**Kick-off: tracked straw-planting robot**

Our restoration crews fix drifting sand with straw checkerboards, set by hand. They want a small tracked robot that plants them on trial plots. We build our own field equipment, and will need ten a year.

**Work**
- Plant straw lines in both directions, in cells 300 to 500 mm a side, at least 35 mm deep everywhere.
- Allow 60 N of push for two lengthwise lines together, and 80 N for a cross line.
- Finish a cell within a minute, reloading aside. Travel at 0.12 m/s or more, on slopes up to 10 degrees.

**Straw**
- It comes as mats of 5 mm stalks laid side by side and held by two twines 66 mm apart. Rolls are 75 mm across with a 20 mm bore, and 150 or 180 mm wide.
- Carry about 0.6 kg. The rolls are small, so crews must change them without tools.

**Size and ground**
- At most 700 long, 750 wide and 800 mm high, and 20 kg with straw, so that two people can lift it onto a pickup.
- Ground pressure below 10 kPa.

**Power and control**
- 1.8 hours at an average of 57 W, from an 11.1 V supply.
- It must charge from our 18 to 24 V adapters, and take some charge from daylight at remote sites.
- The operator steers over Wi-Fi from a distance. One stop control on the robot must cut power to everything that moves.

**Surroundings**
- Blown sand, strong sun, air up to 45 °C. Crews repair it on site with hand tools.

**Making it**
Our workshop saws, welds, mills, turns, prints plastics and assembles. Local firms do sheet metal, castings, mouldings, rubber, heat treatment, coatings and circuit boards, and the usual catalogue suppliers deliver within the week.

# The design

Positions: x runs toward the tail from the deck's middle, y to the right, heights from the ground.

**Planting in two directions**

1. **Plant both lines in one pass.** Turning the robot for a second pass would need only one tool, but its tracks would crush the first lines. So two front rolls feed the lengthwise lines while it drives. A side roll feeds the cross line while it stands.

2. **Roll the long lines in, press the cross line in.** Two blunt 170 mm discs at y ±180 fold the lengthwise mats into the sand. A 320 mm blade between them plants the cross strip. Cells are 360 wide and 450 long. The upper rails reach 180 mm further forward than the lower ones, so the mats fall freely ahead of the discs.

**Pressing without lifting the tail**

3. **Crank, not screw.** The blade needs 160 mm of stroke. A 15 mm/s screw actuator would take 21 s down and up; a crank at 6 rpm takes 10 s and needs no end stops. With an 80 mm crank and 140 mm link the worst lever is 93 mm, so the rated 8 N m gives 8000/93 = 86 N against 80. The cross pin sees 8000/10 = 800 N per shear plane, or 64 MPa.

4. **A ball rail takes the side load.** The link leans up to 35 degrees, and bending the strip may take 125 N: 125 × tan 35° = 88 N, 105 mm above the carriage's centre, is 9.2 N m. A 12 mm rail with a long carriage stands about 36 N m.

5. **Use the weight.** The blade pushes up at x 161, and the robot would tip about its front road wheels at x -50. The battery hangs under the rear rail, the rear tray is steel, and the discs are up during pressing. That alone puts the centre of mass at an estimated x 70, and the tail would lift at 147 × 120/211 = 84 N, barely over the 80 wanted. So a 2 kg steel bar, the tail weight, sits behind the lower rear rail at x 297 and adds 19.4 × 347/211 = 32 N.

**Two discs at one depth**

6. **One push rod, one cross shaft.** Two actuators could stop at different depths. The discs need 60 N × 125 mm = 7.5 N m. The 150 N rod has a lever of at least 82 mm at both ends of travel, so it gives 12.3 N m. Its screw holds without power. The 12 mm 7075 shaft twists about 1.1 degrees, which leaves the left disc up to 2.5 mm shallower.

**Feeding and cutting loose straw**

7. **Foam rollers with an open nip.** The 2 mm gap lets a crew member push in the first stalk by hand; the foam gives 1.5 mm a side. A worm gearmotor pulls 400/15 = 27 N, against about 2.5 N of drag on a nearly empty roll.

8. **Cut the twines, not the straw.** A guillotine would need a true edge 180 mm long. Only two twines hold the mat, so a servo swings a 48 mm knife along the stalks. At 38 mm from its pivot, the servo's peak of 3 N m gives 80 N. The 2.5 mm slit is narrower than a stalk.

9. **Carry the strip by its ends.** Two 3 mm belts, 138 mm apart, take the 180 mm stalks over the slot. Each tray's lip rises to 1.1 mm below the belt's top and lifts the stalks off as they bend. Bending the strip may take 125 N, to be tested; with the blade's edge at 75 mm the crank gives 128 N, barely more, so a stiffer strip needs a stronger motor. The conveyor motor pulls 400/10 = 40 N for a strip under 0.1 kg; the stretched belts' own friction is to be measured against that.

10. **Rolls drop in.** Each spindle lies in the open slots of two uprights and lifts out whole, with its hub and felt brake.

**Standing on sand**

11. **Long tracks.** Seven wheels a side give 282 mm of contact. At 20 kg that is 196/(2 × 45 × 282), or 7.7 kPa on average.

12. **Keep track pull off the gearbox.** A peak of 3 N m pulls 128 N at 23.5 mm. On the bare 6 mm shaft, 32 mm out, that bends it to 193 MPa. A stainless hub in two bearings takes it instead; the outer one sees 400 N, against about 600 N static. The track's own tension comes on top, and pulls with both runs, so it must stay under 200/(2 × 3.1) = 32 N. Housing and motor share one reamed hole, which lines up hub and shaft.

13. **Bolted 20 mm profile.** A welded frame would be stiffer, but needs a jig and cannot be repaired on site with a key. A white acrylic deck shades the frame and carries the solar panel. Its 7 mm holes let it grow.

**Power, stop and leads**

14. An 11.1 V, 10 Ah pack feeds eight motor bridges and three servos through one relay, which the stop button opens. Wi-Fi stays on. A switch at the crank's top must see it before the robot drives. Leads end in keyed plugs; clips hold them off the left track, and a sleeve covers the press motor's leads.

**Making ten a year**
- Profile: sawn to 12 lengths, no machining.
- Plates, discs, trays: laser-cut, some bent, with bearing seats reamed. No tooling, and holes come with the outline.
- Tail weight: sawn from 50 × 15 mm flat steel, drilled, counterbored and painted.
- Wheels, hubs, rollers, shafts: turned from bar. The crank is milled.
- Mat guides and reel hubs: printed in PETG, shaped to need little support.
- Knives: laser-cut 420 stainless, hardened, then ground.
- Bought: motors, servos, push rod, ball rail, bearings, track chain, belts, brackets, battery, panel, straw.

**Putting it together**
1. Slide in the slot nuts, build the lower frame, posts and upper frame, and set in the mast.
2. Build each track unit on its plate, bolt it on and close the track.
3. Fit the boards, then the bench-built feed stations.
4. Fit trays, rollers and belts, then rail, ram and blade.
5. Hang the shaft, arms, discs and push rod.
6. Fit tail weight, battery, switches and leads.
7. Lower the deck, then fit mast head, crank and link.
8. Drop in the rolls.

For service, the deck comes off only after the rolls and mast head.

**Check against the brief**
- Cells: met within one column, 360 × 450 mm; missed between columns, see the weak spots.
- Depth: met, but only just at the blade's corners, and as long as the tail and the nose stay down; 40 mm at the blade's ends, 35 mm at their rounded corners, and 43 mm at the left disc. The corners have nothing to spare for play or uneven sand, so the blade must reach lower there.
- Push: 86 N and 12.3 N m available. Without the tail weight the tail would hold 84 N, which is thin, and on level ground only. With it the tail holds 84 + 32 = 116 N; to be tested. On slopes the operator plants with the nose uphill, which puts more weight on the tail. It takes weight off the nose, though, where the discs push up: the nose holds 186 × 138/282 = 91 N on level ground, but only 183 × 107/282 = 69 N up 10 degrees, and 5 less with the front rolls empty, against 60; to be tested.
- Cell time: met, about 30 s (drive 3, discs 10, belts 5, press 10, cuts 2).
- Speed: 0.148 m/s at 12 V and 0.137 at 11.1 V, but under 0.12 below some 9.7 V, before any loss to the slope. It is to be tested uphill on a low pack, and may need a faster gear ratio.
- Slope: the tracks pull 102 N, and 10 degrees takes 34 N at 20 kg. Grip and disc drag are to be tested. Standing on a slope with the stop pressed is missed, as the tracks have no brake. They need spring-closed brakes, each holding twice the load of 17 × 23.5 = 400 N mm, so 800 N mm at the sprocket; their make, room, leads and draw are to be worked out.
- Size: met, 625 × 669 × 715 mm.
- Mass: estimated at 17 kg, 2 of them the tail weight, though adding up the parts gives nearer 19; within 20, to be weighed. The open parts may add 1: that makes 20 with nothing to spare, so it must be weighed with them fitted, and any excess saved elsewhere.
- Ground pressure: met while driving on level ground with the discs up; at 19 kg the rear wheels press with about 7.8 kPa, as the centre of mass, tail weight included, lies 3 mm behind the contact's middle. Missed while the discs plant: their 60 N pushes up at x -50, under the front wheels, and leaves 126 N centred 70 mm ahead of the rear ones. Those then press with 2 × 126 N on 90 × 210 mm, or 13.3 kPa, against 8.4 without the tail weight. While the press pushes, it takes load off the tail, and without the tail weight the front wheels would press with 18 kPa. With it, level ground is met: 2 × 106 N on 90 × 280 mm, or 8.4 kPa, and 9.0 once the open parts add 1 kg. A centre of mass 10 mm further forward shortens that to 228 mm, or 10.4 kPa, so its place must be measured. Missed on slopes: adding up the parts puts the centre of mass some 175 mm up, so 10 degrees move the load 31 mm downhill. Driving nose up, the rear wheels then press with 12.5 kPa, against 8 without the tail weight, and with about 41 kPa while the discs plant, as the load then lies only 22 mm ahead of them. Wider tracks that also bear further back would lower all these, but weigh more; to be worked out. Nose down, the front wheels pass 10 kPa too, most of all while pressing, one more reason to press uphill.
- Straw: met, 0.58 kg. Tool-free change: met.
- Running time: 111 Wh/57 W = 1.9 h on a full pack; the real draw is to be tested. So is the usable charge, as the charger stops at 12.4 V, short of full; a larger pack may be needed.
- Charging: met. The 7 W panel needs some 16 h of full sun, so it only tops up. The charger pauses while the pack is too hot, so charging in 45 °C air is to be tested.
- Wi-Fi and stop: the stop is met, as its relay feeds all eight motors and three servos. The radio's range is to be tested, and a halt on a lost link worked out.
- Sand and heat: missed for the electronics, as the boards stand open. Ball bearings are sealed, but no seals are specified for the gear motors and the push rod, and the ball rail lies open: all need covers or sealed types. Heat, and the sun's ageing of the plastics, are to be tested. Both boards need sealed covers with ways out for 21 leads, to be worked out and included in that test.
- Site repair: met with hand tools; missed for the conveyor belts, which are welded shut in place. These need a joint that closes by hand, to be tested.

**Weak spots**
- A roll holds only 0.8 m of mat; for the front ones that is less than two cells.
- The tracks reach 154 mm outside the planted lines, so neighbouring columns must stand apart. To the buyer: may crews set the cross lines between them by hand?
- The track motors clear the ground by 20 mm. Screw heads under the rear tray clear the cross straw by about 1 mm. Both need more room.
- Mat from a full side roll rubs the deck's notch, whose inner edge must move inward.
- Crank, rollers and tracks have no guards, so crews load with the stop pressed. Crank and link need a cover, the tracks skirts, and the rollers hoods that pass the mat but no finger, open by hand for threading, and cut the motors' power while open. All these are to be worked out.

**Open points**
- The tracks' brakes, the ground pressure on slopes and while the discs plant, the covers for boards, motors and rail, the belts' joint, the guards, the blade's corners, the deck's notch, the room under the tail and the halt on a lost link: the model below has no answer to any of these yet.
- All of them hold up its release, and so does the buyer's answer on the cross lines.

design.py (build123d, millimetres) builds the pieces and their assembly, and ends with product, the parts list, where each made piece names the folder of its shop programs. Its other words: bodies: what moves as one, the first standing still; joins: how the copies of a body hold; joints: a tree, each at 0 in the pose drawn; loops: pins that close a linkage; couples: gears, screws, belts and cables; springs: their two ends; cables: drawn only; order: each copy with the way it comes from, and how far; show: about six seconds of the product at work; digs: goes into the ground; carries: the load of its use; yearly: how many are made in a year; spec: the ratings, loads, sizes and flows of such a product; drives: what moves each axis; tools: tool points with their payload. Part 1 of 4:

FILE: design.py
"""Tracked straw-planting robot. It drives toward -x; -y is its left side."""

import math
from collections import defaultdict
from contextlib import contextmanager

from build123d import *


# ---------------------------------------------------------------- sizes

# Light slotted profile 20 x 20, slot 6, and its corner bracket 2028
PROFILE, HALF = 20, 10
SLOT_W, SLOT_LIP, SLOT_INSIDE, SLOT_KNEE, SLOT_FLOOR, SLOT_DEPTH = 6.2, 1.5, 13, 2.6, 5.2, 6.5
PROFILE_BORE, PROFILE_EDGE = 4.2, 1
BRACKET_LEG, BRACKET_WALL, BRACKET_RIB, BRACKET_HOLE = 28, 3, 2.5, 18
CLEAR = {3: 3.4, 4: 4.5, 5: 5.5, 6: 6.6, 8: 8.4}
WASHER_M3, WASHER_M5, WASHER_M8, LARGE_WASHER = (3.2, 7, 0.5), (5.3, 10, 1), (8.4, 16, 1.6), (6.4, 18, 1.6)  # bore, outside, thickness
SUNK_M3, TAPPING_PILOT, SLOT_NUT_L = (6.72, 1.86), 2.3, 12  # ISO 10642 head: across, high

# Frame: centre lines
SIDE_Y, INNER_Y = 270, 70
LOW_Z, MID_Z, TOP_Z = 66, 140, 246
NOSE_X, FRONT_POST_X, CROSS_X, MID_POST_X, REAR_X = -265, -65, -25, 105, 280
LOW_RAIL_X = -95
TRAY_RAIL_X, NOSE_WALL = 74, 2
TAIL_WEIGHT, TAIL_WEIGHT_SCREWS, TAIL_WEIGHT_GRIP, TAIL_WEIGHT_SINK = (340, 50, 15), (-140, 0, 140), 5, 10.5  # between the track motors' leads
FRAME_TOP = TOP_Z + HALF

# Deck and solar panel
DECK, DECK_T, DECK_SPACER_L, DECK_SPACER_STUD = 600, 3, 40, 7
DECK_SPACER_FLATS = 10  # as wide as the washer above, so that the acrylic has a seat round its large holes
DECK_GAP = WASHER_M5[2] + DECK_SPACER_L
DECK_HOLE = 7  # the acrylic grows more than the frame in the sun
DECK_Z = FRAME_TOP + DECK_GAP
MAT_SLOT_X, MAT_SLOT_Y = (-237, -193), (57, 284)
NOTCH_X, NOTCH_Y, CORNER_Y = (44, 262), -243, -258
MAST_WINDOW, LIFT_WINDOW = ((150, 255), (-75, 75)), ((-97, -8), (97, 175))
DECK_SCREWS = [*((NOSE_X, s * y) for s in (-1, 1) for y in (INNER_Y, SIDE_Y)), (-170, -SIDE_Y), (-110, SIDE_Y), (35, -SIDE_Y), (120, SIDE_Y), (CROSS_X, 50), (REAR_X, -200), (REAR_X, 200)]
PANEL, PANEL_AT, PANEL_HOLES, PANEL_LEAD = (150, 315, 3), (-48, -140), (76, 301), (55, -75)

# Tracks
PLATE_Y, TRACK_PLATE_T, TRACK_Y = SIDE_Y + HALF, 4, 312
TRACK_W, TRACK_T, GROUSER, LINKS = 45, 5, (3, 2), 79
HORN, WINDOW, TOOTH_ROW = (4, 6, 8), (7, 4.5), 10.5
WHEEL_D, WHEEL_RIM, WHEEL_GAP, WHEEL_WAIST, WHEEL_BORE = 42, 10, 12, 22, 16
WHEEL_W = 2 * WHEEL_RIM + WHEEL_GAP
WHEEL_HOLES, WHEEL_HOLE_D, WHEEL_HOLE_R = 6, 8, 15.3
WHEEL_Z = WHEEL_D / 2 + TRACK_T + GROUSER[1]
WHEELS, FIRST_WHEEL_X, WHEEL_PITCH = 7, -50, 47
ROAD_WHEELS = [(FIRST_WHEEL_X + k * WHEEL_PITCH, WHEEL_Z) for k in range(WHEELS)]
IDLER, IDLER_TRAVEL, SPROCKET = (-111, 56), 8, (298, 34)
TRACK_PLATE_SCREWS, PLATE_TAB, PLATE_SCALLOP = (-70, 40, 150, 255), 12, 16
TEETH, TOOTH_TIP_R, TOOTH_ROOT, TOOTH_TIP, SPROCKET_T = 12, 25.5, 5.4, 2.4, 3
HUB_NECK, HUB_DRUM, HUB_SCREW_R, HUB_FLOAT, HUB_PLAY = 12, 28, 10.5, 0.2, 0.02
MOTOR_SHAFT, MOTOR_FLAT = 6, 2.5
TRACK_MOTOR_PILOT, TRACK_MOTOR_SCREW_R = 16, 11  # 28 mm planetary gearmotor: four M3 on a 22 circle
TRACK_MOTOR_L, TRACK_SHAFT_L, TRACK_SHAFT_ROUND = 75, 28, 11
SPIGOT_L, SPIGOT_PLAY, SPIGOT_LEAD_IN = 1.5, 0.02, 0.3  # the bearing housing's, in the hole that takes the motor's pilot

# Ball bearings: bore, outside, width, outside of the inner ring
B626, B679, B689, B608, B688 = (6, 19, 6, 10.2), (9, 14, 4.5, 10.5), (9, 17, 5, 12), (8, 22, 7, 12.5), (8, 16, 5, 10.6)
B688_FLANGE, SEAT_FIT, JOURNAL_FIT = (18, 1.1), 0.01, -0.01  # seats in aluminium are M7; journals are g6, and slide in by hand

# Straw rolls
FRONT_ROLL_X, FRONT_ROLL_Z, SIDE_UPRIGHT_X, SIDE_ROLL_Z, ABOVE_SPINDLE = -223, 382, 55, 352, 34
ROLL_D, STALK_D, STALKS, ROLL_BORE, FRONT_MAT, SIDE_MAT = 75, 5, 45, 20, 150, 180
FRONT_REEL, SIDE_REEL = SIDE_Y - INNER_Y - PROFILE, REAR_X - SIDE_UPRIGHT_X - PROFILE  # between the uprights
# A spindle drops into the uprights' slots; its hub and drag brake stay on it between two E-clips
SPINDLE_D, SPINDLE_FLATS, SPINDLE_END, SPINDLE_PLAY = 8, 6, 5, 0.5
E_CLIP, CLIP_GROOVE, CLIP_AT = (6, 12, 0.7), 0.75, 2  # DIN 6799: groove, outside, thickness
REEL_FLANGE, REEL_TUBE, REEL_BORE, REEL_RIBS, REEL_RIB, REEL_NOSE, REEL_GRIP = (30, 2), 12.5, 8.5, 6, 1.4, 8, 0.08
FELT_D, FELT_T, SPRING_D, SPRING_WIRE, SPRING_COILS, SPRING_L, SPRING_FREE = 16, 2, 11, 0.8, 5, 12, 21  # 6 N, for a drag of about 25 N mm
HUB_AT, BRAKE_L = CLIP_AT + CLIP_GROOVE, FELT_T + SPRING_L + 2 * WASHER_M8[2]

# Feed stations: sizes from the driven roller, v from the pinch roller toward it
FEED_Z, FRONT_FEED_X, SIDE_FEED_Y, SIDE_FEED_X = 190, -205, -231, 63
FEED_SPAN, CHEEK_T, END_FLOAT = 196, 4, 0.5
ROLLER_D, NIP, SLEEVE_L, SLEEVE_STRETCH, DRIVE_CORE_D, IDLER_CORE_D = 30, 2, 175, 1, 14, 10  # the foam yields 1.5 a side to a stalk
ROLLER_GAP = ROLLER_D + NIP
CORE_BORE_DEPTH, CORE_SET_Z = 16, 5
FEED_MOTOR_HOLES = [(v, up) for v in (-9, 9) for up in (9, -24)]  # worm gearmotor: four M3 on 18 x 33
FEED_MOTOR_END, FEED_MOTOR_CAN = 70, 12.5
FRONT_CHEEK, SIDE_CHEEK = ((-49, 34), (-31, 66)), ((-49, 20), (-31, 46))
FRONT_CHEEK_SCREWS, CHEEK_WINDOW = (-30, 22), ((-41, 26), (17, 47))

# Under each nip the mat falls through a throat, across which a servo swings a knife
THROAT_V, THROAT, FUNNEL, MAT_PLAY = -ROLLER_GAP / 2, 8, (16, 6), 3
GUIDE_TOP, GUIDE_H, GUIDE_WALL, GUIDE_END, GUIDE_BOSS = -16, 10, 1.8, ((-45, -22), 10), 8
GUIDE_Z = GUIDE_TOP - GUIDE_H
GUIDE_SCREWS = [(v, GUIDE_TOP - GUIDE_H / 2) for v in (-40, -27)]
KNIFE_V, KNIFE_R, KNIFE_W, KNIFE_HEEL, KNIFE_POINT, KNIFE_T, KNIFE_BEVEL, KNIFE_PLAY, KNIFE_SWEEP = 2, 48, 16, 11, 18, 1, 20, 0.75, 175
KNIFE_Z, CHAMBER_R, CHAMBER_BACK = GUIDE_Z + KNIFE_PLAY, KNIFE_R + 2, 15
SERVO_PLATE_SCREWS, COVER_SCREWS = ([(v, s * y) for s in (-1, 1)] for v, y in ((KNIFE_V, 55), (-36, 40)))
SERVO, SERVO_OFFSET, SERVO_HOLES, SERVO_EARS, SERVO_POST = (20, 40, 40), 10, (10, 48), (54, 2.5, 10), 16  # standard servo: case, holes on 10 x 48
SERVO_HORN, SERVO_HORN_R = (20, 2.5), 7  # round horn: M3 on a 14 circle
CHUTE_V, CHUTE_FLANGE, CHUTE_RUNS, CHUTE_BEND = THROAT_V - 5.5, 18, (42, 24), 45

# Press
MAST_X, MAST_Z, CRANK_Z = 183, (170, 455), 535
CRANK_R, LINK_L, CRANK_POSE = 80, 140, 58
CRANK_T, CRANK_HUB_D, CRANK_END_D, CRANK_PIN_D, PRESS_SHAFT = 8, 24, 18, 4, 10
CRANK_PIN_HOLE = CRANK_PIN_D - 0.02
MAST_FRONT, MAST_BACK = MAST_X - HALF, MAST_X + HALF
FOOT_T, FOOT_SCREWS = 4, (20, 34)  # into the tie, into the mast
TIE_X = MAST_BACK + FOOT_T + HALF
HEAD_T, HEAD_W, HEAD_TOP, HEAD_BOTTOM, HEAD_SCREWS = 5, 66, 38, -133, (-121, -97)
GEARBOX, GEARBOX_TOP, PRESS_MOTOR_DROP, PRESS_MOTOR_L = (66, 100, 22), 22, 58, 62
GEARBOX_HOLES = [(y, z) for y in (-26, 26) for z in (15, -71)]  # flat gearmotor: four M4 on 52 x 86
RAIL_Z, RAIL_L, RAIL_W, RAIL_H, RAIL_PITCH, RAIL_END = 180, 220, 12, 8, 25, 10  # MGN12
CARRIAGE, CARRIAGE_H, CARRIAGE_HOLES = (27, 45, 10), 13, 20  # MGN12H
RAM_W, RAM_T, RAM_TOP, CARRIAGE_DROP, EDGE_DROP = 28, 5, 12, 105, 365
RAM_X = MAST_FRONT - CARRIAGE_H
CRANK_X = RAM_X - RAM_T
CRANK_PIN = (-CRANK_R * math.sin(math.radians(CRANK_POSE)), CRANK_Z - CRANK_R * math.cos(math.radians(CRANK_POSE)))
RAM_PIN_Z = CRANK_PIN[1] - math.sqrt(LINK_L**2 - CRANK_PIN[0] ** 2)
ROD_END_L, BALL_W, LINK_SPACER_L, LINK_ROD_L = 30, 9, 8, 100
SHEET_T, BEND_R = 2, 2
BLADE_L, BLADE_H, BLADE_SHOULDER, BLADE_CROWN, BLADE_SCREWS = 320, 125, 62, 10, (71, 115)
BLADE_X = RAM_X + SHEET_T / 2

# Cross conveyor: two round belts carry the stalks by their ends, on a tray each side of the blade
TRAY_SLOT, TRAY_SPAN = 114, 2 * (BLADE_X - TRAY_RAIL_X - HALF)
BELT_D, BELT_SPAN, BELT_Z, BELT_ENDS = 3, 138, 82, (-232, 186)
BELT_ROLLER_D, BELT_ROOT, BELT_GROOVE, BELT_LAND, BELT_HUB, BELT_WAIST, BELT_SET_Z = 22, 17, 4, 2, 14, 12, 11
TRAY_LIP, TRAY_LIP_BEND = 7, -15  # it rises toward the slot, to just under the belt's top
LIP_REACH = TRAY_LIP * math.cos(math.radians(TRAY_LIP_BEND)) - (BEND_R + SHEET_T) * math.sin(math.radians(TRAY_LIP_BEND))
TRAY_FLAT = round((TRAY_SPAN - TRAY_SLOT) / 2 - BEND_R - SHEET_T - LIP_REACH)
TRAY_WEB = (LOW_Z - HALF + BEND_R - BELT_Z, BELT_ROOT / 2 - BEND_R - SHEET_T)  # from the rollers' axes
TRAY_EAR, TRAY_RELIEF, TRAY_SCREWS = (14, 10, 29), 3, (-160, -10, 140)  # ear: half width, height, height at the motor
TRAY_FOOT = REAR_X - BLADE_X - TRAY_SPAN / 2  # out to the rear rail's slot
BELT_BUSH = (8, 10, 15, 3)  # bore, outside, flange, length under the flange

# Aerial plate: places from the crank's axis
AERIAL_T, AERIAL_SCREWS = 3, [(-22, 30), (-4, 30)]
WIFI, WIFI_AT, WIFI_SCREW, AERIAL_L = (44, 50, 22), (-70, 39), 14, 116
SENSOR, SENSOR_AT, SENSOR_SCREW = (16, 28, 8), (-28, 75), 8

# Disc lift
PIVOT, ARM_L, ARM_ANGLE, LEVER_L, LEVER_ANGLE = (-150, 115), 125, 11, 92, 24
ARM_Y, ARM_T, LIFT_SHAFT_D, LIFT_SEAT, LIFT_FLATS, LIFT_STUD, ARM_FIT = 144, 5, 12, (11.5, 4.8), 8, (6, 12), 0.03
HANGER_T, HANGER_W, HANGER_SCREW, BUSH_FLANGE, COLLAR_12 = 5, 38, 11, 1, (12, 22, 12)
LIFT_BUSH = (LIFT_SHAFT_D, 14, 20, HANGER_T)
DISC_D, DISC_T, DISC_HUB_D, DISC_HUB_L, DISC_SPIGOT, DISC_SCREW_R, DISC_SPACER_L, DISC_STANDOFF_L = 170, 1, 38, 20, 26, 16, 4, 11
LIFT_STROKE, DISC_Y = 75, ARM_Y + ARM_T + DISC_STANDOFF_L + DISC_HUB_L
# Push rod and its post
LIFT_POST_Y, PUSH_ROD_Y, PUSH_ROD_TOP = ARM_Y - HALF, 138, (-55, 412)
ROD_MOTOR_X, ROD_GEARBOX_Z = -25, -13
LUG_T, LUG_SCREWS, SHOULDER, SHOULDER_THREAD = 5, (-27, -5), (6, 12), (5, 9.5)


def polar(r, degrees, centre=(0, 0)):
    return (centre[0] + r * math.cos(math.radians(degrees)), centre[1] + r * math.sin(math.radians(degrees)))


LEVER_PIN, DISC_AXLE = polar(LEVER_L, LEVER_ANGLE, PIVOT), polar(ARM_L, ARM_ANGLE, PIVOT)
PUSH_ROD_L = math.dist(PUSH_ROD_TOP, LEVER_PIN)

# Electrics
BATTERY, BATTERY_Z, STRAP_W, STRAP_Z = (45, 150, 65), 166, 20, (17, 48)
BATTERY_SCREW, FUSE_HOLDER, FUSE_Y = 55, (14, 30, 22), -120
BOARD_T = 1.6
CONTROL, CONTROL_HOLES, CONTROL_AT, CONTROL_PLATE, CONTROL_POST, CONTROL_SCREW = (180, 80), (172, 72), (-75, 243), (186, 86), 10, 45
SOLAR, SOLAR_HOLES, SOLAR_AT, SOLAR_PLATE, SOLAR_POST = (88, 48), (80, 40), (192, 103), (94, 92), 6
# JST XH headers and the XT power plugs: width, depth, height, and height with the plug in
CONNECTORS = {**{f"XH{ways}": (2.5 * ways + 2.4, 5.8, 7, 9.8) for ways in (2, 3, 4, 5, 6)}, "XT30": (10.2, 5.2, 10.7, 16.5), "XT60": (15.5, 8.1, 16, 23)}
POWER_PINS = {"XT30": (5, 1.8), "XT60": (7.2, 4.5)}  # pitch, hole
SHROUD, SOCKET_FLOOR, PLUG_GRIP, UPPER_ROW, LOWER_ROW = 0.8, 2, 0.04, 26, -31
# Sockets of one kind on a board have the same pinout, or do no harm when swapped; the battery's and the stop button's are the only ones of theirs
CONTROL_SOCKETS = {"right feed": ("XH6", -71, UPPER_ROW), "right cutter": ("XH3", -55, UPPER_ROW), "lift": ("XH5", -40, UPPER_ROW), "right track": ("XH6", -22, UPPER_ROW),
                   "top switch": ("XH3", 16, UPPER_ROW), "wifi": ("XH4", 32, UPPER_ROW), "left track": ("XH6", 52, UPPER_ROW), "conveyor": ("XH6", 71, UPPER_ROW),
                   "left feed": ("XH6", -71, LOWER_ROW), "left cutter": ("XH3", -55, LOWER_ROW), "side feed": ("XH6", -22, LOWER_ROW), "supply": ("XT30", 14, LOWER_ROW),
                   "stop": ("XH2", 32, LOWER_ROW), "press": ("XH6", 52, LOWER_ROW), "side cutter": ("XH3", 71, LOWER_ROW)}
SOLAR_SOCKETS = {"out": ("XT30", -28, -15), "panel": ("XH2", -28, 12), "battery": ("XT60", 26, -15), "switch": ("XT30", 28, -5), "charger": ("XH2", 30, 12), "thermistor": ("XH3", 19, 12)}
FUSE_AT, FUSE_PINS = (39, -6), (3.4, 9.9)  # holder for a mini blade fuse
CLIP_BORE, CLIP_W, CLIP_T, CLIP_REACH = 8, 12, 1, 12  # P-clip
TIE_W, TIE_T, TIE_LOOP = 3.6, 1, 4.5
SWITCH_PANEL, SWITCH_PANEL_T, SWITCH_PANEL_SCREWS = ((-280, -196), (122, 206)), 3, (134, 194)
STOP_AT, ROCKER_AT, JACK_AT, ROCKER_HOLE = (-232, 146), (-240, 189), (-212, 189), (19.2, 12.9)

# Lengths of profile
INSIDE = 2 * SIDE_Y - PROFILE
POST_L = TOP_Z - LOW_Z - PROFILE
PROFILES = {
    "Lower rail": REAR_X + HALF - LOW_RAIL_X,
    "Upper rail": REAR_X - NOSE_X,
    "Cross rail": INSIDE,
    "Front inner rail": CROSS_X - NOSE_X,
    "Rear inner rail": REAR_X - CROSS_X - PROFILE,
    "Mast tie": 2 * INNER_Y - PROFILE,
    "Post": POST_L,
    "Rear post": POST_L + PROFILE,
    "Tall post": SIDE_ROLL_Z + ABOVE_SPINDLE - LOW_Z - HALF,
    "Front upright": FRONT_ROLL_Z + ABOVE_SPINDLE - FRAME_TOP,
    "Side upright": SIDE_ROLL_Z + ABOVE_SPINDLE - FRAME_TOP,
    "Short post": MID_Z - LOW_Z,
    "Middle rail": REAR_X - MID_POST_X - PROFILE,
    "Mast": MAST_Z[1] - MAST_Z[0],
}

# Turned pieces: (diameter, length) from z = 0 upward, outside and inside
EDGE = 0.5
WHEEL_SEAT, DRIVE_SEAT, DISC_SEAT, ROLLER_SEAT = ((size[1] - SEAT_FIT, size[2]) for size in (B626, B689, B608, B688))
WHEEL = [(WHEEL_D, WHEEL_RIM), (WHEEL_WAIST, WHEEL_GAP), (WHEEL_D, WHEEL_RIM)], [WHEEL_SEAT, (WHEEL_BORE, WHEEL_W - 2 * B626[2]), WHEEL_SEAT]
STANDOFF_L = TRACK_Y - WHEEL_W / 2 - PLATE_Y - TRACK_PLATE_T
WHEEL_STANDOFF, WHEEL_SPACER, LINK_SPACER = (([(10, length)], [(6.2, length)]) for length in (STANDOFF_L, WHEEL_W - 2 * B626[2], LINK_SPACER_L))
DISC_SPACER, DISC_STANDOFF = (([(12, length)], [(8.2, length)]) for length in (DISC_SPACER_L, DISC_STANDOFF_L))
IDLER_STANDOFF = [(20, STANDOFF_L - 2), (10, 2)], [(6.2, STANDOFF_L)]
HOUSING_L, DRUM_L = 13, 2 * TOOTH_ROW - SPROCKET_T
HOUSING = ([(TRACK_MOTOR_PILOT - SPIGOT_PLAY, SPIGOT_L), (30, HOUSING_L)],
           [(B679[1] - SEAT_FIT, SPIGOT_L + B679[2]), (13, HOUSING_L - B679[2] - B689[2]), DRIVE_SEAT])
DRUM_Z = TRACK_Y - DRUM_L / 2 - PLATE_Y - TRACK_PLATE_T
HUB_L, HUB_PILOT = DRUM_Z + DRUM_L + SPROCKET_T, 2 * MOTOR_FLAT
HUB_DRIVE = (TRACK_SHAFT_ROUND - TRACK_PLATE_T + 1, TRACK_SHAFT_L - TRACK_PLATE_T - HUB_FLOAT)  # where its bore is D-shaped
SPROCKET_HUB = ([(B689[0] + JOURNAL_FIT, HOUSING_L), (HUB_NECK, DRUM_Z - HOUSING_L), (HUB_DRUM, DRUM_L), (HUB_NECK, SPROCKET_T)],
                [(6.3, HUB_DRIVE[0]), (HUB_PILOT, HUB_DRIVE[1] - HUB_DRIVE[0]), (7.5, HUB_L - HUB_DRIVE[1])])
JOURNAL, CORE_END = (B688[0] + JOURNAL_FIT, B688[2]), B688_FLANGE[1] + END_FLOAT
DRIVE_CORE = [(DRIVE_CORE_D, FEED_SPAN - CORE_END - 2), (IDLER_CORE_D, 1), JOURNAL]
IDLER_CORE = [JOURNAL, (IDLER_CORE_D, FEED_SPAN - 2 * CORE_END), JOURNAL]
BELT_BARREL_L = BELT_SPAN + BELT_GROOVE + 2 * BELT_LAND
BELT_PULLEY = [(BELT_ROLLER_D, BELT_LAND), (BELT_ROOT, BELT_GROOVE), (BELT_ROLLER_D, BELT_HUB)]
BELT_BARREL = [*BELT_PULLEY, (BELT_WAIST, BELT_SPAN - BELT_GROOVE - 2 * BELT_HUB), *BELT_PULLEY[::-1]]
BELT_JOURNAL = [(12, (TRAY_SPAN - BELT_BARREL_L) / 2 - SHEET_T - BUSH_FLANGE - END_FLOAT), (BELT_BUSH[0] + JOURNAL_FIT, BELT_BUSH[3] + BUSH_FLANGE)]
BELT_DRIVE_ROLLER, BELT_IDLER_ROLLER = [*BELT_BARREL, *BELT_JOURNAL], [*BELT_JOURNAL[::-1], *BELT_BARREL, *BELT_JOURNAL]
LIFT_SHAFT = [LIFT_STUD, LIFT_SEAT, (LIFT_SHAFT_D, 2 * ARM_Y), LIFT_SEAT, LIFT_STUD]
DISC_HUB = [(DISC_HUB_D, DISC_HUB_L), (DISC_SPIGOT, SHEET_T)], [DISC_SEAT, (19, DISC_SPACER_L), (DISC_SEAT[0], DISC_HUB_L + SHEET_T - B608[2] - DISC_SPACER_L)]

# ---------------------------------------------------------------- sketches

X, Y, Z = Vector(1, 0, 0), Vector(0, 1, 0), Vector(0, 0, 1)
UP, DOWN = (Align.CENTER, Align.CENTER, Align.MIN), (Align.CENTER, Align.CENTER, Align.MAX)


def length_of(steps):
    return sum(length for _, length in steps)


def contour(steps, inside=False, edge=EDGE):
    """(r, z) along a stepped shaft or bore, with a lead-in chamfer on each edge that stands out by 1 or more."""
    way, points, z = (-1 if inside else 1), [], 0
    for k, (d, length) in enumerate(steps):
        r = d / 2
        before, after = (not 0 <= j < len(steps) or way * (d - steps[j][0]) >= 2 for j in (k - 1, k + 1))
        c = edge if length > 1 else 0
        points += [(r - way * c, z), (r, z + c)] if before and c else [(r, z)]
        z += length
        points += [(r, z - c), (r - way * c, z)] if after and c else [(r, z)]
    return points


def half_section(outside, inside=None, edge=EDGE):
    back = contour(inside, True, 0.3)[::-1] if inside else [(0, length_of(outside)), (0, 0)]
    with BuildSketch(Plane.XZ) as section:
        Polygon(*(contour(outside, edge=edge) + back), align=None)
    return section.sketch


def outline(points, radius=0):
    """A polygon with rounded corners."""
    if sum(a[0] * b[1] - b[0] * a[1] for a, b in zip(points, [*points[1:], points[0]])) < 0:
        points = points[::-1]
    with BuildSketch() as shape:
        Polygon(*points, align=None)
        if radius:
            fillet(shape.vertices(), radius)
    return shape.sketch


def window(xs, ys, radius=0):
    return outline([(xs[0], ys[0]), (xs[1], ys[0]), (xs[1], ys[1]), (xs[0], ys[1])], radius)


def holes(d, places):
    """Round faces at the places, to be cut from a sketch or added to it."""
    return [Pos(*place) * Face(Wire.make_circle(d / 2)) for place in places]


def two_bosses(a, ra, b, rb):
    """Two circles joined by their tangents."""
    way = math.degrees(math.atan2(b[1] - a[1], b[0] - a[0]))
    spread = math.degrees(math.acos((ra - rb) / math.dist(a, b)))
    with BuildSketch() as shape:
        with BuildLine():
            Line(polar(ra, way - spread, a), polar(rb, way - spread, b))
            ThreePointArc(polar(rb, way - spread, b), polar(rb, way, b), polar(rb, way + spread, b))
            Line(polar(rb, way + spread, b), polar(ra, way + spread, a))
            ThreePointArc(polar(ra, way + spread, a), polar(ra, way + 180, a), polar(ra, way - spread, a))
        make_face()
    return shape.sketch


def bent(start, heading, runs, angles):
    """Section of bent sheet. Its underside starts at start; runs are the flats between the bends; a positive angle bends up."""
    strips, here = [], start
    for run, angle in zip(runs, [*angles, 0]):
        there = polar(run, heading, here)
        strips.append(outline([here, there, polar(SHEET_T, heading + 90, there), polar(SHEET_T, heading + 90, here)]))
        if angle:
            side = math.copysign(90, angle)
            under, over = (BEND_R + SHEET_T, BEND_R) if angle > 0 else (BEND_R, BEND_R + SHEET_T)
            centre = polar(under, heading + side, there)
            rim = lambda r: [polar(r, heading - side + angle * f, centre) for f in (0, 0.5, 1)]
            a, b = rim(under), rim(over)
            face = Face(Wire([Edge.make_three_point_arc(*a), Edge.make_line(a[2], b[2]), Edge.make_three_point_arc(*b[::-1]), Edge.make_line(b[0], a[0])]))
            strips.append(face if face.normal_at().Z > 0 else -face)
            here, heading = a[2], heading + angle
    with BuildSketch() as section:
        for strip in strips:
            add(strip)
    return section.sketch


def profile_points():
    quarter = [(HALF, PROFILE_EDGE - HALF), (HALF, -SLOT_W / 2), (HALF - SLOT_LIP, -SLOT_W / 2), (HALF - SLOT_LIP, -SLOT_INSIDE / 2),
               (HALF - SLOT_KNEE, -SLOT_INSIDE / 2), (HALF - SLOT_DEPTH, -SLOT_FLOOR / 2)]
    side, points = quarter + [(x, -y) for x, y in quarter[::-1]], []
    for _ in range(4):
        points += side
        side = [(-y, x) for x, y in side]
    return points


def ring_of(r, count, start=0):
    return [polar(r, start + k * 360 / count) for k in range(count)]


def flatted_bore(r, flat, flats=1):
    """A round hole with a flat on its +y side, or on both sides."""
    with BuildSketch() as bore:
        Circle(r)
        add(window((-2 * r, 2 * r), (-flat if flats == 2 else -2 * r, flat)), mode=Mode.INTERSECT)
    return bore.sketch


def corners(size):
    return [(sx * size[0] / 2, sy * size[1] / 2) for sx in (-1, 1) for sy in (-1, 1)]


# ---------------------------------------------------------------- frame and deck

def slotted_profile(length):
    with BuildPart() as part:
        with BuildSketch():
            Polygon(*profile_points(), align=None)
            Circle(PROFILE_BORE / 2, mode=Mode.SUBTRACT)
        extrude(amount=length)
    return part.part


def make_lower_rail():
    return slotted_profile(PROFILES["Lower rail"])


def make_upper_rail():
    return slotted_profile(PROFILES["Upper rail"])


def make_cross_rail():
    return slotted_profile(PROFILES["Cross rail"])


def make_front_inner_rail():
    return slotted_profile(PROFILES["Front inner rail"])


def make_rear_inner_rail():
    return slotted_profile(PROFILES["Rear inner rail"])


def make_mast_tie():
    return slotted_profile(PROFILES["Mast tie"])


def make_post():
    return slotted_profile(PROFILES["Post"])


def make_rear_post():
    return slotted_profile(PROFILES["Rear post"])


def make_tall_post():
    return slotted_profile(PROFILES["Tall post"])


def make_front_upright():
    return slotted_profile(PROFILES["Front upright"])


def make_side_upright():
    return slotted_profile(PROFILES["Side upright"])


def make_short_post():
    return slotted_profile(PROFILES["Short post"])


def make_middle_rail():
    return slotted_profile(PROFILES["Middle rail"])


def make_mast():
    return slotted_profile(PROFILES["Mast"])


def make_deck():
    edge = DECK / 2
    with BuildPart() as part:
        with BuildSketch():
            add(outline([(-edge, -PLATE_Y), (MAT_SLOT_X[0], -PLATE_Y), (MAT_SLOT_X[0], -MAT_SLOT_Y[0]), (MAT_SLOT_X[1], -MAT_SLOT_Y[0]), (MAT_SLOT_X[1], -edge),
                         (NOTCH_X[0], -edge), (NOTCH_X[0], NOTCH_Y), (NOTCH_X[1], NOTCH_Y), (NOTCH_X[1], CORNER_Y), (edge, CORNER_Y), (edge, edge), (-edge, edge)], 3))
            for opening in ((MAT_SLOT_X, MAT_SLOT_Y), MAST_WINDOW, LIFT_WINDOW):
                add(window(*opening, 3), mode=Mode.SUBTRACT)
            add(holes(DECK_HOLE, DECK_SCREWS), mode=Mode.SUBTRACT)
            with Locations(PANEL_AT):
                add(holes(CLEAR[3], corners(PANEL_HOLES)), mode=Mode.SUBTRACT)
                add(holes(12, [PANEL_LEAD]), mode=Mode.SUBTRACT)  # way for the panel's lead
        extrude(amount=DECK_T)
    return part.part


NOSE_L, NOSE_SCREWS = 2 * PLATE_Y, [PLATE_Y + s * y for s in (-1, 1) for y in (INNER_Y, SIDE_Y)]


def make_nose_tie():
    """A light angle under the front ends of the four rails."""
    with BuildPart() as part:
        extrude(outline([(0, 0), (PROFILE, 0), (PROFILE, NOSE_WALL), (NOSE_WALL, NOSE_WALL), (NOSE_WALL, PROFILE), (0, PROFILE)]), NOSE_L)
        with BuildSketch(Plane.XZ):
            add(holes(CLEAR[5], [(HALF, z) for z in NOSE_SCREWS]))
        extrude(amount=-NOSE_WALL, mode=Mode.SUBTRACT)
    return part.part


def make_tail_weight():
    """It holds the tail down against the press. Origin on the line of its screws, in the face against the rail; it stands up from there, clear of the planted straw."""
    length, high, thick = TAIL_WEIGHT
    with BuildPart() as part:
        with BuildSketch():
            add(window((-length / 2, length / 2), (-HALF, high - HALF)))
        extrude(amount=thick)
        with Locations([(y, 0, thick) for y in TAIL_WEIGHT_SCREWS]):
            CounterBoreHole(CLEAR[5] / 2, TAIL_WEIGHT_SINK / 2, thick - TAIL_WEIGHT_GRIP)
    return part.part


# ---------------------------------------------------------------- track units

def make_track_plate():
    """Origin on the ground line, below the deck's middle."""
    top, bottom = LOW_Z + HALF, WHEEL_Z - 11
    scallops = [point for a, b in zip(TRACK_PLATE_SCREWS, TRACK_PLATE_SCREWS[1:])
                for point in ((a + PLATE_TAB, top), (a + 2 * PLATE_TAB, top - PLATE_SCALLOP), (b - 2 * PLATE_TAB, top - PLATE_SCALLOP), (b - PLATE_TAB, top))]
    with BuildPart() as part:
        with BuildSketch():
            add(outline([(IDLER[0] - 16, top - 8), (IDLER[0] - 16, IDLER[1] - 10), (FIRST_WHEEL_X - 10, bottom), (SPROCKET[0] + 18, bottom),
                         (SPROCKET[0] + 18, SPROCKET[1] + 14), (REAR_X + 6, top), *scallops[::-1], (LOW_RAIL_X, top)], 8))
            add(holes(CLEAR[5], [(x, LOW_Z) for x in TRACK_PLATE_SCREWS]), mode=Mode.SUBTRACT)
            add(holes(6.2, ROAD_WHEELS), mode=Mode.SUBTRACT)
            with Locations(IDLER):  # the idler's bolt slides here to tension the track
                SlotCenterToCenter(IDLER_TRAVEL, 6.2, mode=Mode.SUBTRACT)
            with Locations([(x + WHEEL_PITCH / 2, WHEEL_Z + 14) for x, _ in ROAD_WHEELS[:-1]]):  # sand falls out through these
                SlotOverall(30, 14, mode=Mode.SUBTRACT)
            with Locations(SPROCKET):
                Circle(TRACK_MOTOR_PILOT / 2, mode=Mode.SUBTRACT)  # reamed; the motor enters it from one side, the bearing housing from the other
                add(holes(CLEAR[3], ring_of(TRACK_MOTOR_SCREW_R, 4, 45)), mode=Mode.SUBTRACT)
        extrude(amount=TRACK_PLATE_T)
        chamfer(part.edges().filter_by(GeomType.CIRCLE).filter_by(lambda edge: edge.is_closed).group_by(SortBy.RADIUS)[-1], SPIGOT_LEAD_IN)
    return part.part


def make_wheel():
    with BuildPart() as part:
        revolve(half_section(*WHEEL), Axis.Z)
        with PolarLocations(WHEEL_HOLE_R, WHEEL_HOLES):
            Hole(WHEEL_HOLE_D / 2)
    return part.part


def sleeve(steps):
    with BuildPart() as part:
        revolve(half_section(*steps, edge=0.3), Axis.Z)
    return part.part


def make_wheel_standoff():
    return sleeve(WHEEL_STANDOFF)


def make_idler_standoff():
    """Its wide foot spans the tensioning slot."""
    return sleeve(IDLER_STANDOFF)


def make_wheel_spacer():
    return sleeve(WHEEL_SPACER)


def make_bearing_housing():
    """Its spigot puts the two bearings in line with the motor's shaft; the smaller one goes in through the spigot."""
    with BuildPart() as part:
        revolve(half_section(*HOUSING, edge=SPIGOT_LEAD_IN), Axis.Z)
        with PolarLocations(TRACK_MOTOR_SCREW_R, 4, 45):
            Hole(CLEAR[3] / 2)
    return part.part


HUB_BORE = (MOTOR_SHAFT / 2 + HUB_PLAY / 2, MOTOR_FLAT + HUB_PLAY / 2)


def make_sprocket_hub():
    """It runs in two bearings of its own, which take the track's pull; the motor's shaft only turns it, by the D-shaped bore."""
    with BuildPart() as part:
        revolve(half_section(*SPROCKET_HUB), Axis.Z)
        extrude(flatted_bore(*HUB_BORE), HUB_L, mode=Mode.SUBTRACT)
        with PolarLocations(HUB_SCREW_R, 3, 30):  # M3, for the two discs
            Hole(3 / 2)
    return part.part


def make_sprocket_disc():
    root = WHEEL_D / 2 - 1
    with BuildPart() as part:
        with BuildSketch():
            Circle(WHEEL_D / 2)
            with PolarLocations(0, TEETH):
                add(outline([(root, -TOOTH_ROOT / 2), (TOOTH_TIP_R, -TOOTH_TIP / 2), (TOOTH_TIP_R, TOOTH_TIP / 2), (root, TOOTH_ROOT / 2)]))
            Circle(HUB_NECK / 2 + 0.1, mode=Mode.SUBTRACT)
            add(holes(6, ring_of(14, 3, 90)), mode=Mode.SUBTRACT)
        extrude(amount=SPROCKET_T)
        with Locations([(*spot, SPROCKET_T) for spot in ring_of(HUB_SCREW_R, 3, 30)]):
            CounterSinkHole(CLEAR[3] / 2, SUNK_M3[0] / 2, counter_sink_angle=90)
    return part.part


TRACK_PATH = [SPROCKET, IDLER, ROAD_WHEELS[0], ROAD_WHEELS[-1]]


def along_track():
    """Places on the track's inner face at every half pitch, x outward, from the tooth at the back of the sprocket."""
    pitch_r, runs, facing = WHEEL_D / 2 + TRACK_T / 2, [], 0
    for a, b in zip(TRACK_PATH, [*TRACK_PATH[1:], SPROCKET]):
        out = (math.degrees(math.atan2(b[1] - a[1], b[0] - a[0])) - 90) % 360
        runs += [(math.radians(out - facing) * pitch_r, a, a, facing, out), (math.dist(a, b), a, b, out, out)]
        facing = out
    runs.append((math.radians(360 - facing) * pitch_r, SPROCKET, SPROCKET, facing, 360))
    half_pitch, places, start = sum(run[0] for run in runs) / LINKS / 2, [], 0
    for length, a, b, first, last in runs:
        while len(places) < 2 * LINKS and (f := (len(places) * half_pitch - start) / length) < 1:
            angle = first + (last - first) * f
            places.append(Location(polar(WHEEL_D / 2, angle, (a[0] + (b[0] - a[0]) * f, a[1] + (b[1] - a[1]) * f)), angle))
        start += length
    return places


def make_track():
    """Pinned plastic links, each with a grouser, a guide horn and two windows for the sprocket's teeth."""
    gaps, barrels = along_track()[::2], along_track()[1::2]
    inside, outside = (offset(outline(TRACK_PATH), WHEEL_D / 2 + t) for t in (0, TRACK_T))
    grouser = window((TRACK_T - 1, TRACK_T + GROUSER[1]), (-GROUSER[0] / 2, GROUSER[0] / 2))
    horn = outline([(1, -HORN[0] / 2), (1, HORN[0] / 2), (-HORN[1], HORN[0] / 4), (-HORN[1], -HORN[0] / 4)])
    gap = window((-1, TRACK_T + 1), (-WINDOW[0] / 2, WINDOW[0] / 2))
    band = outside - inside + [place * grouser for place in barrels]
    horns = Sketch([place * horn for place in barrels])
    windows = Sketch([Pos(0, 0, s * TOOTH_ROW - WINDOW[1] / 2) * place * gap for place in gaps for s in (-1, 1)])
    with BuildPart() as part:
        extrude(Pos(0, 0, -TRACK_W / 2) * band, TRACK_W, dir=Z)
        extrude(Pos(0, 0, -HORN[2] / 2) * horns, HORN[2], dir=Z)
        extrude(windows, WINDOW[1], dir=Z, mode=Mode.SUBTRACT)
    return part.part


# ---------------------------------------------------------------- rolls and feed stations

def straw_roll(length):
    """A mat of stalks, sewn with two twines 66 apart and wound up."""
    with BuildPart() as part:
        with BuildSketch():
            Circle((ROLL_D - STALK_D) / 2)
            with PolarLocations((ROLL_D - STALK_D) / 2, STALKS):
                Circle(STALK_D / 2)
            Circle(ROLL_BORE / 2, mode=Mode.SUBTRACT)
        extrude(amount=length)
        with BuildSketch(Plane.XY, Plane.XY.offset(length)):  # the stalks' hollow ends
            for layer, count in enumerate((STALKS, 20, 14)):
                add(holes(STALK_D / 2, ring_of((ROLL_D - STALK_D) / 2 - 7 * layer, count)))
        extrude(amount=4, both=True, mode=Mode.SUBTRACT)
    return part.part


def make_front_straw_roll():
    return straw_roll(FRONT_MAT)


def make_side_straw_roll():
    return straw_roll(SIDE_MAT)


def hub_length(reel):
    return reel - 2 * HUB_AT - BRAKE_L


def reel_hub(reel):
    """A ribbed tube; the roll is pushed over its nose, up to the flange."""
    length, r = hub_length(reel), (ROLL_BORE + REEL_GRIP) / 2
    with BuildPart() as part:
        with BuildSketch():
            Circle(REEL_TUBE / 2)
            with PolarLocations(r / 2, REEL_RIBS):
                Rectangle(r + 1, REEL_RIB)
        extrude(amount=length)
        with BuildSketch(Plane.XZ):
            Polygon((0, 0), (r, 0), (r, length - REEL_NOSE), (FELT_D / 2, length), (0, length), align=None)
        revolve(axis=Axis.Z, mode=Mode.INTERSECT)
        Cylinder(REEL_FLANGE[0] / 2, REEL_FLANGE[1], align=UP)
        Hole(REEL_BORE / 2)
    return part.part


def make_front_reel_hub():
    return reel_hub(FRONT_REEL)


def make_side_reel_hub():
    return reel_hub(SIDE_REEL)


def make_felt_washer():
    with BuildPart() as part:
        with BuildSketch():
            Circle(FELT_D / 2)
            Circle(WASHER_M8[0] / 2, mode=Mode.SUBTRACT)
        extrude(amount=FELT_T)
    return part.part


def make_brake_spring():
    return make_ring(SPRING_D - 2 * SPRING_WIRE, SPRING_D, SPRING_L)


def spindle(reel):
    """The flats at its ends slide in the uprights' slots and keep it from turning."""
    length, groove = reel + 2 * SPINDLE_END, SPINDLE_END + CLIP_AT
    with BuildPart() as part:
        revolve(half_section([(SPINDLE_D, length)]), Axis.Z)
        with BuildSketch(Plane.XY.offset(groove), Plane.XY.offset(length - groove - CLIP_GROOVE)):
            Circle(SPINDLE_D)
            Circle(E_CLIP[0] / 2, mode=Mode.SUBTRACT)
        extrude(amount=CLIP_GROOVE, mode=Mode.SUBTRACT)
        with Locations([(0, s * (SPINDLE_FLATS / 2 + 1), z) for s in (-1, 1) for z in (0, length)]):
            Box(SPINDLE_D, 2, 2 * (SPINDLE_END + SPINDLE_PLAY), mode=Mode.SUBTRACT)
    return part.part


def make_front_spindle():
    return spindle(FRONT_REEL)


def make_side_spindle():
    return spindle(SIDE_REEL)


def cheek(size, fixings, motor):
    """A side plate of a feed station, about the driven roller. The 16 mm seats take flanged 688 bearings."""
    with BuildPart() as part:
        with BuildSketch():
            add(window(*size, 4))
            add(fixings, mode=Mode.SUBTRACT)
            add(holes(CLEAR[3], GUIDE_SCREWS + (FEED_MOTOR_HOLES if motor else [])), mode=Mode.SUBTRACT)
            add(holes(ROLLER_SEAT[0], [(-ROLLER_GAP, 0)]), mode=Mode.SUBTRACT)
            Circle((MOTOR_SHAFT + 2 if motor else ROLLER_SEAT[0]) / 2, mode=Mode.SUBTRACT)
        extrude(amount=CHEEK_T)
    return part.part


FRONT_FIXINGS = [(v, TOP_Z - FEED_Z) for v in FRONT_CHEEK_SCREWS]
SIDE_FIXING = [(-SIDE_Y - SIDE_FEED_Y, TOP_Z - HALF - BRACKET_HOLE - FEED_Z)]


def front_cheek(motor):
    return cheek(FRONT_CHEEK, [*holes(CLEAR[5], FRONT_FIXINGS), window(*CHEEK_WINDOW, 6).face()], motor)


def make_front_motor_cheek():
    return front_cheek(motor=True)


def make_front_end_cheek():
    return front_cheek(motor=False)


def make_side_motor_cheek():
    return cheek(SIDE_CHEEK, holes(5, SIDE_FIXING), motor=True)


def make_side_end_cheek():
    return cheek(SIDE_CHEEK, holes(5, SIDE_FIXING), motor=False)


def driven_roller(steps, set_z):
    """Bored at z = 0 for a worm gearmotor's shaft."""
    with BuildPart() as part:
        revolve(half_section(steps), Axis.Z)
        Cylinder(MOTOR_SHAFT / 2, CORE_BORE_DEPTH, align=UP, mode=Mode.SUBTRACT)
        Cone(MOTOR_SHAFT / 2 + 0.3, MOTOR_SHAFT / 2, 0.3, align=UP, mode=Mode.SUBTRACT)
        with BuildSketch(Plane.XZ):  # M4, over the shaft's flat
            add(holes(4, [(0, set_z)]))
        extrude(amount=-steps[0][0], mode=Mode.SUBTRACT)
    return part.part


def idle_roller(steps):
    with BuildPart() as part:
        revolve(half_section(steps), Axis.Z)
    return part.part


def make_drive_core():
    return driven_roller(DRIVE_CORE, CORE_SET_Z)


def make_idler_core():
    return idle_roller(IDLER_CORE)


def foam_sleeve(core):
    """Foam tube, stretched onto its core and bonded."""
    return make_ring(core - SLEEVE_STRETCH, ROLLER_D, SLEEVE_L)


def make_roller_sleeve():
    return foam_sleeve(DRIVE_CORE_D)


def make_idler_sleeve():
    return foam_sleeve(IDLER_CORE_D)


def chamber(wall=0):
    """The half circle that the knife sweeps, and room for its heel."""
    r = CHAMBER_R + wall
    with BuildSketch() as shape:
        with BuildLine():
            Polyline((KNIFE_V, -r), (KNIFE_V + CHAMBER_BACK + wall, -r), (KNIFE_V + CHAMBER_BACK + wall, r), (KNIFE_V, r))
            ThreePointArc((KNIFE_V, r), (KNIFE_V - r, 0), (KNIFE_V, -r))
        make_face()
    return shape.sketch


def mat_guide(mat):
    """Funnel, throat and knife housing in one; it ties the cheeks together. Origin on the driven roller's axis, midway between them."""
    half, (end_v, end_l) = mat / 2 + MAT_PLAY, GUIDE_END
    slope = lambda more, foot: [(THROAT_V + s * (width / 2 + more), z) for s in (-1, 1) for width, z in ((FUNNEL[0], GUIDE_TOP), (THROAT, GUIDE_TOP - FUNNEL[1]), (THROAT, foot))[::s]]
    with BuildPart() as part:
        with BuildSketch(Plane.XY.offset(GUIDE_Z)):
            add(chamber(GUIDE_WALL))
            add(holes(GUIDE_BOSS, SERVO_PLATE_SCREWS + COVER_SCREWS))
            for s in (-1, 1):
                add(window(end_v, sorted((s * (FEED_SPAN / 2 - end_l), s * FEED_SPAN / 2))))
        extrude(amount=GUIDE_H)
        extrude(Pos(0, 0, GUIDE_Z) * chamber(), GUIDE_H - GUIDE_WALL, mode=Mode.SUBTRACT)
        extrude(Pos(0, 0, GUIDE_TOP) * window((end_v[0] + GUIDE_BOSS, THROAT_V), (-FEED_SPAN / 2, FEED_SPAN / 2)), -GUIDE_WALL)
        extrude(Plane.XZ * outline(slope(GUIDE_WALL + 0.4, GUIDE_Z)), half + GUIDE_WALL, both=True)
        extrude(Plane.XZ * outline(slope(0, GUIDE_Z)), half, both=True, mode=Mode.SUBTRACT)
        extrude(Pos(0, 0, GUIDE_Z) * chamber(), KNIFE_T + 2 * KNIFE_PLAY, mode=Mode.SUBTRACT)  # a slit narrower than a stalk, whose lips back the twine
        with Locations([(*spot, GUIDE_Z) for spot in SERVO_PLATE_SCREWS + COVER_SCREWS]):
            Hole(TAPPING_PILOT / 2)
        with BuildSketch(*(Plane.XZ.offset(s * FEED_SPAN / 2) for s in (-1, 1))):
            add(holes(TAPPING_PILOT, GUIDE_SCREWS))
        extrude(amount=end_l, both=True, mode=Mode.SUBTRACT)
    return part.part


def make_front_mat_guide():
    return mat_guide(FRONT_MAT)


def make_side_mat_guide():
    return mat_guide(SIDE_MAT)


SERVO_POSTS = [(v, SERVO_OFFSET + y) for v, y in corners(SERVO_HOLES)]
HORN_SCREWS, LOWER_LIP = ring_of(SERVO_HORN_R, 2, 90), THROAT / 2 + 0.5
CLINCH_D = 4.2


def make_servo_plate():
    """Closes the knife's housing on the servo's side of the throat."""
    reach = SERVO_PLATE_SCREWS[1][1] + 5
    with BuildPart() as part:
        with BuildSketch():
            add(window((THROAT_V + LOWER_LIP, KNIFE_V + CHAMBER_BACK + GUIDE_WALL), (-reach, reach), 3))
            add(holes(CLEAR[3], SERVO_PLATE_SCREWS), mode=Mode.SUBTRACT)
            with Locations((KNIFE_V, 0)):
                Circle(SERVO_HORN[0] / 2 + 0.5, mode=Mode.SUBTRACT)
                add(holes(CLINCH_D, SERVO_POSTS), mode=Mode.SUBTRACT)  # self-clinching standoffs M3
        extrude(amount=SHEET_T)
    return part.part


def make_knife_cover():
    """Closes it on the far side."""
    (v, y), back = COVER_SCREWS[1], KNIFE_V - CHAMBER_R - GUIDE_WALL
    half = [(THROAT_V - LOWER_LIP, y + 10), (v - 5, y + 5), (back, 20)]
    with BuildPart() as part:
        with BuildSketch():
            add(outline(half + [(a, -b) for a, b in half[::-1]], 3))
            add(holes(CLEAR[3], COVER_SCREWS), mode=Mode.SUBTRACT)
        extrude(amount=SHEET_T)
    return part.part


KNIFE_EDGE = [(0, KNIFE_R), (-KNIFE_W / 2, -KNIFE_HEEL)]


def make_knife():
    """It sweeps along the stalks, between two or through one with the grain, and slices the two twines in turn; they alone hold the mat together."""
    (a, b), back = (Vector(*p) for p in KNIFE_EDGE), KNIFE_T / math.tan(math.radians(KNIFE_BEVEL))
    with BuildPart() as part:
        with BuildSketch():
            add(outline([*KNIFE_EDGE, (KNIFE_W / 2, -KNIFE_HEEL), (KNIFE_W / 2, KNIFE_R - KNIFE_POINT)]))
            add(holes(CLEAR[3], HORN_SCREWS), mode=Mode.SUBTRACT)
        extrude(amount=KNIFE_T)
        with BuildSketch(Plane((a + b) / 2, x_dir=Z.cross(b - a), z_dir=b - a)):
            add(outline([(0, 0), (back, KNIFE_T), (-1, KNIFE_T), (-1, 0)]))
        extrude(amount=KNIFE_R, both=True, mode=Mode.SUBTRACT)
    return part.part


CHUTE_W, CHUTE_START = SIDE_MAT + 2 * MAT_PLAY, CHUTE_V - SHEET_T - BEND_R - CHUTE_FLANGE


def make_chute():
    """Leads the cross strip from the throat onto the belts."""
    with BuildPart() as part:
        with BuildSketch(Plane.XZ):
            add(bent((CHUTE_START, 0), 0, (CHUTE_FLANGE, *CHUTE_RUNS), (-90, CHUTE_BEND)))
        extrude(amount=CHUTE_W / 2, both=True)
        with Locations([(*spot, SHEET_T) for spot in COVER_SCREWS]):
            Hole(CLEAR[3] / 2, SHEET_T)
    return part.part


# ---------------------------------------------------------------- press

def make_mast_foot():
    w, h, b = FOOT_SCREWS[0] + 9, FOOT_SCREWS[1] + 11, 14
    with BuildPart() as part:
        with BuildSketch():
            add(outline([(w, -b), (w, b), (b, h), (-b, h), (-w, b), (-w, -b), (-b, -h), (b, -h)], 4))
            add(holes(CLEAR[5], ring_of(FOOT_SCREWS[0], 2) + ring_of(FOOT_SCREWS[1], 2, 90)), mode=Mode.SUBTRACT)
        extrude(amount=FOOT_T)
    return part.part


def make_head_plate():
    """About the crank's axis."""
    w, knee = HEAD_W / 2, GEARBOX_TOP - GEARBOX[1] - 2
    with BuildPart() as part:
        with BuildSketch():
            add(outline([(-w, HEAD_TOP), (-w, knee), (-HALF, HEAD_BOTTOM), (HALF, HEAD_BOTTOM), (w, knee), (w, GEARBOX_TOP), (6, GEARBOX_TOP), (6, HEAD_TOP)], 3))
            Circle(PRESS_SHAFT / 2 + 1, mode=Mode.SUBTRACT)
            add(holes(CLEAR[4], GEARBOX_HOLES), mode=Mode.SUBTRACT)
            add(holes(CLEAR[5], [(0, z) for z in HEAD_SCREWS]), mode=Mode.SUBTRACT)
            add(holes(4, AERIAL_SCREWS), mode=Mode.SUBTRACT)  # M4
        extrude(amount=HEAD_T)
    return part.part


WIFI_SCREWS = [(WIFI_AT[0], WIFI_AT[1] + s * WIFI_SCREW) for s in (-1, 1)]
SENSOR_SCREWS = [(SENSOR_AT[0], SENSOR_AT[1] + s * SENSOR_SCREW) for s in (-1, 1)]

def make_aerial_plate():
    """About the crank's axis."""
    left, low, high = WIFI_AT[0] - WIFI[0] / 2, WIFI_AT[1] - WIFI[1] / 2, WIFI_AT[1] + WIFI[1] / 2
    top, neck = SENSOR_AT[1] + SENSOR[1] / 2, SENSOR_AT[0] + SENSOR[0] / 2
    with BuildPart() as part:
        with BuildSketch():
            add(outline([(left, low), (-44, low), (-36, GEARBOX_TOP + 1), (4, GEARBOX_TOP + 1), (4, HEAD_TOP), (neck, HEAD_TOP + 6), (neck, top), (-50, top), (-50, high), (left, high)], 3))
            add(holes(CLEAR[4], AERIAL_SCREWS), mode=Mode.SUBTRACT)
            add(holes(CLEAR[3], WIFI_SCREWS + SENSOR_SCREWS), mode=Mode.SUBTRACT)
        extrude(amount=AERIAL_T)
    return part.part


def make_crank():
    with BuildPart() as part:
        extrude(two_bosses((0, 0), CRANK_HUB_D / 2, (CRANK_R, 0), CRANK_END_D / 2), CRANK_T)
        Hole(PRESS_SHAFT / 2)
        with Locations((CRANK_R, 0)):  # M6
            Hole(6 / 2)
        with BuildSketch(Plane.XZ):  # cross pin
            add(holes(CRANK_PIN_HOLE, [(0, CRANK_T / 2)]))
        extrude(amount=CRANK_HUB_D, both=True, mode=Mode.SUBTRACT)
    return part.part


def make_link_spacer():
    return sleeve(LINK_SPACER)


def make_ram():
    """About the link's pin."""
    with BuildPart() as part:
        with BuildSketch():
            add(window((-RAM_W / 2, RAM_W / 2), (BLADE_SCREWS[0] - 10 - EDGE_DROP, RAM_TOP), 6))
            Circle(6 / 2, mode=Mode.SUBTRACT)  # M6
            with Locations((0, -CARRIAGE_DROP)):
                add(holes(CLEAR[3], corners((CARRIAGE_HOLES, CARRIAGE_HOLES))), mode=Mode.SUBTRACT)
            add(holes(4, [(0, z - EDGE_DROP) for z in BLADE_SCREWS]), mode=Mode.SUBTRACT)  # M4
        extrude(amount=RAM_T)
    return part.part


def make_blade():
    """Blunt, so that the straw folds without breaking, and raked, so that the stalks kink in turn; it plants 50 deep in the middle and 40 at its ends."""
    half = [(BLADE_L / 2, BLADE_CROWN), (BLADE_L / 2, BLADE_SHOULDER), (30, BLADE_H)]
    with BuildPart() as part:
        with BuildSketch():
            add(outline([(0, 0), *half, *((-y, z) for y, z in half[::-1])], 5))
            add(holes(CLEAR[4], [(0, z) for z in BLADE_SCREWS]), mode=Mode.SUBTRACT)
        extrude(amount=SHEET_T)
    return part.part


TRAY_BED = (BELT_ENDS[0] + TRAY_EAR[0] + TRAY_RELIEF, BELT_ENDS[1] - TRAY_EAR[0] - TRAY_RELIEF)
FOOT_RUN, FOOT_ENDS = TRAY_FOOT + HALF - 2 - BEND_R, (TRACK_MOTOR_L + 5 - PLATE_Y, TRAY_BED[1])  # it passes between the track motors


def tray_web(side):
    """The upright of the front (1) or rear (-1) tray, seen from the slot: an ear at each end for the rollers, the rear one's with the motor."""
    (low, high), (half, ear, motor_ear), (idle, driven) = TRAY_WEB, TRAY_EAR, BELT_ENDS
    tall, relief = motor_ear if side < 0 else ear, high - SHEET_T
    points = [(idle - half, low), (driven + half, low), (driven + half, tall), (driven - half, tall), (driven - half, relief), (TRAY_BED[1], relief), (TRAY_BED[1], high),
              (TRAY_BED[0], high), (TRAY_BED[0], relief), (idle + half, relief), (idle + half, ear), (idle - half, ear)]
    with BuildSketch() as web:
        add(outline([(side * y, z) for y, z in points]))
        add(holes(BELT_BUSH[1], [(side * idle, 0)]), mode=Mode.SUBTRACT)
        if side > 0:
            add(holes(BELT_BUSH[1], [(driven, 0)]) + holes(CLEAR[5], [(y, LOW_Z - BELT_Z) for y in TRAY_SCREWS]), mode=Mode.SUBTRACT)
        else:
            add(holes(MOTOR_SHAFT + 2, [(-driven, 0)]) + holes(CLEAR[3], [(v - driven, -up) for v, up in FEED_MOTOR_HOLES]), mode=Mode.SUBTRACT)
    return web.sketch


def tray(side):
    """A belt slides on its top. Its raised lip takes the stalks off the belt as the blade bends them, and keeps the belt out of the slot. The rear one has a foot under the rear rail."""
    start, length = Plane.YZ.offset(min(side * y for y in TRAY_BED)), TRAY_BED[1] - TRAY_BED[0]
    with BuildPart() as part:
        extrude(tray_web(side), SHEET_T)
        extrude(start * bent((TRAY_WEB[1] - 1, 0), 0, (1, TRAY_FLAT, TRAY_LIP), (90, TRAY_LIP_BEND)), length, dir=X)
        if side < 0:
            extrude(Plane.YZ.offset(-FOOT_ENDS[1]) * bent((TRAY_WEB[0] + 1, SHEET_T), 180, (1, FOOT_RUN), (90,)), FOOT_ENDS[1] - FOOT_ENDS[0], dir=X)
            with BuildSketch(Plane.XZ):
                add(holes(CLEAR[5], [(-y, -TRAY_FOOT) for y in TRAY_SCREWS]))
            extrude(amount=BELT_Z, mode=Mode.SUBTRACT)
    return part.part


def make_front_tray():
    return tray(1)


def make_rear_tray():
    return tray(-1)


def make_belt_drive_roller():
    return driven_roller(BELT_DRIVE_ROLLER, BELT_SET_Z)


def make_belt_idler_roller():
    return idle_roller(BELT_IDLER_ROLLER)
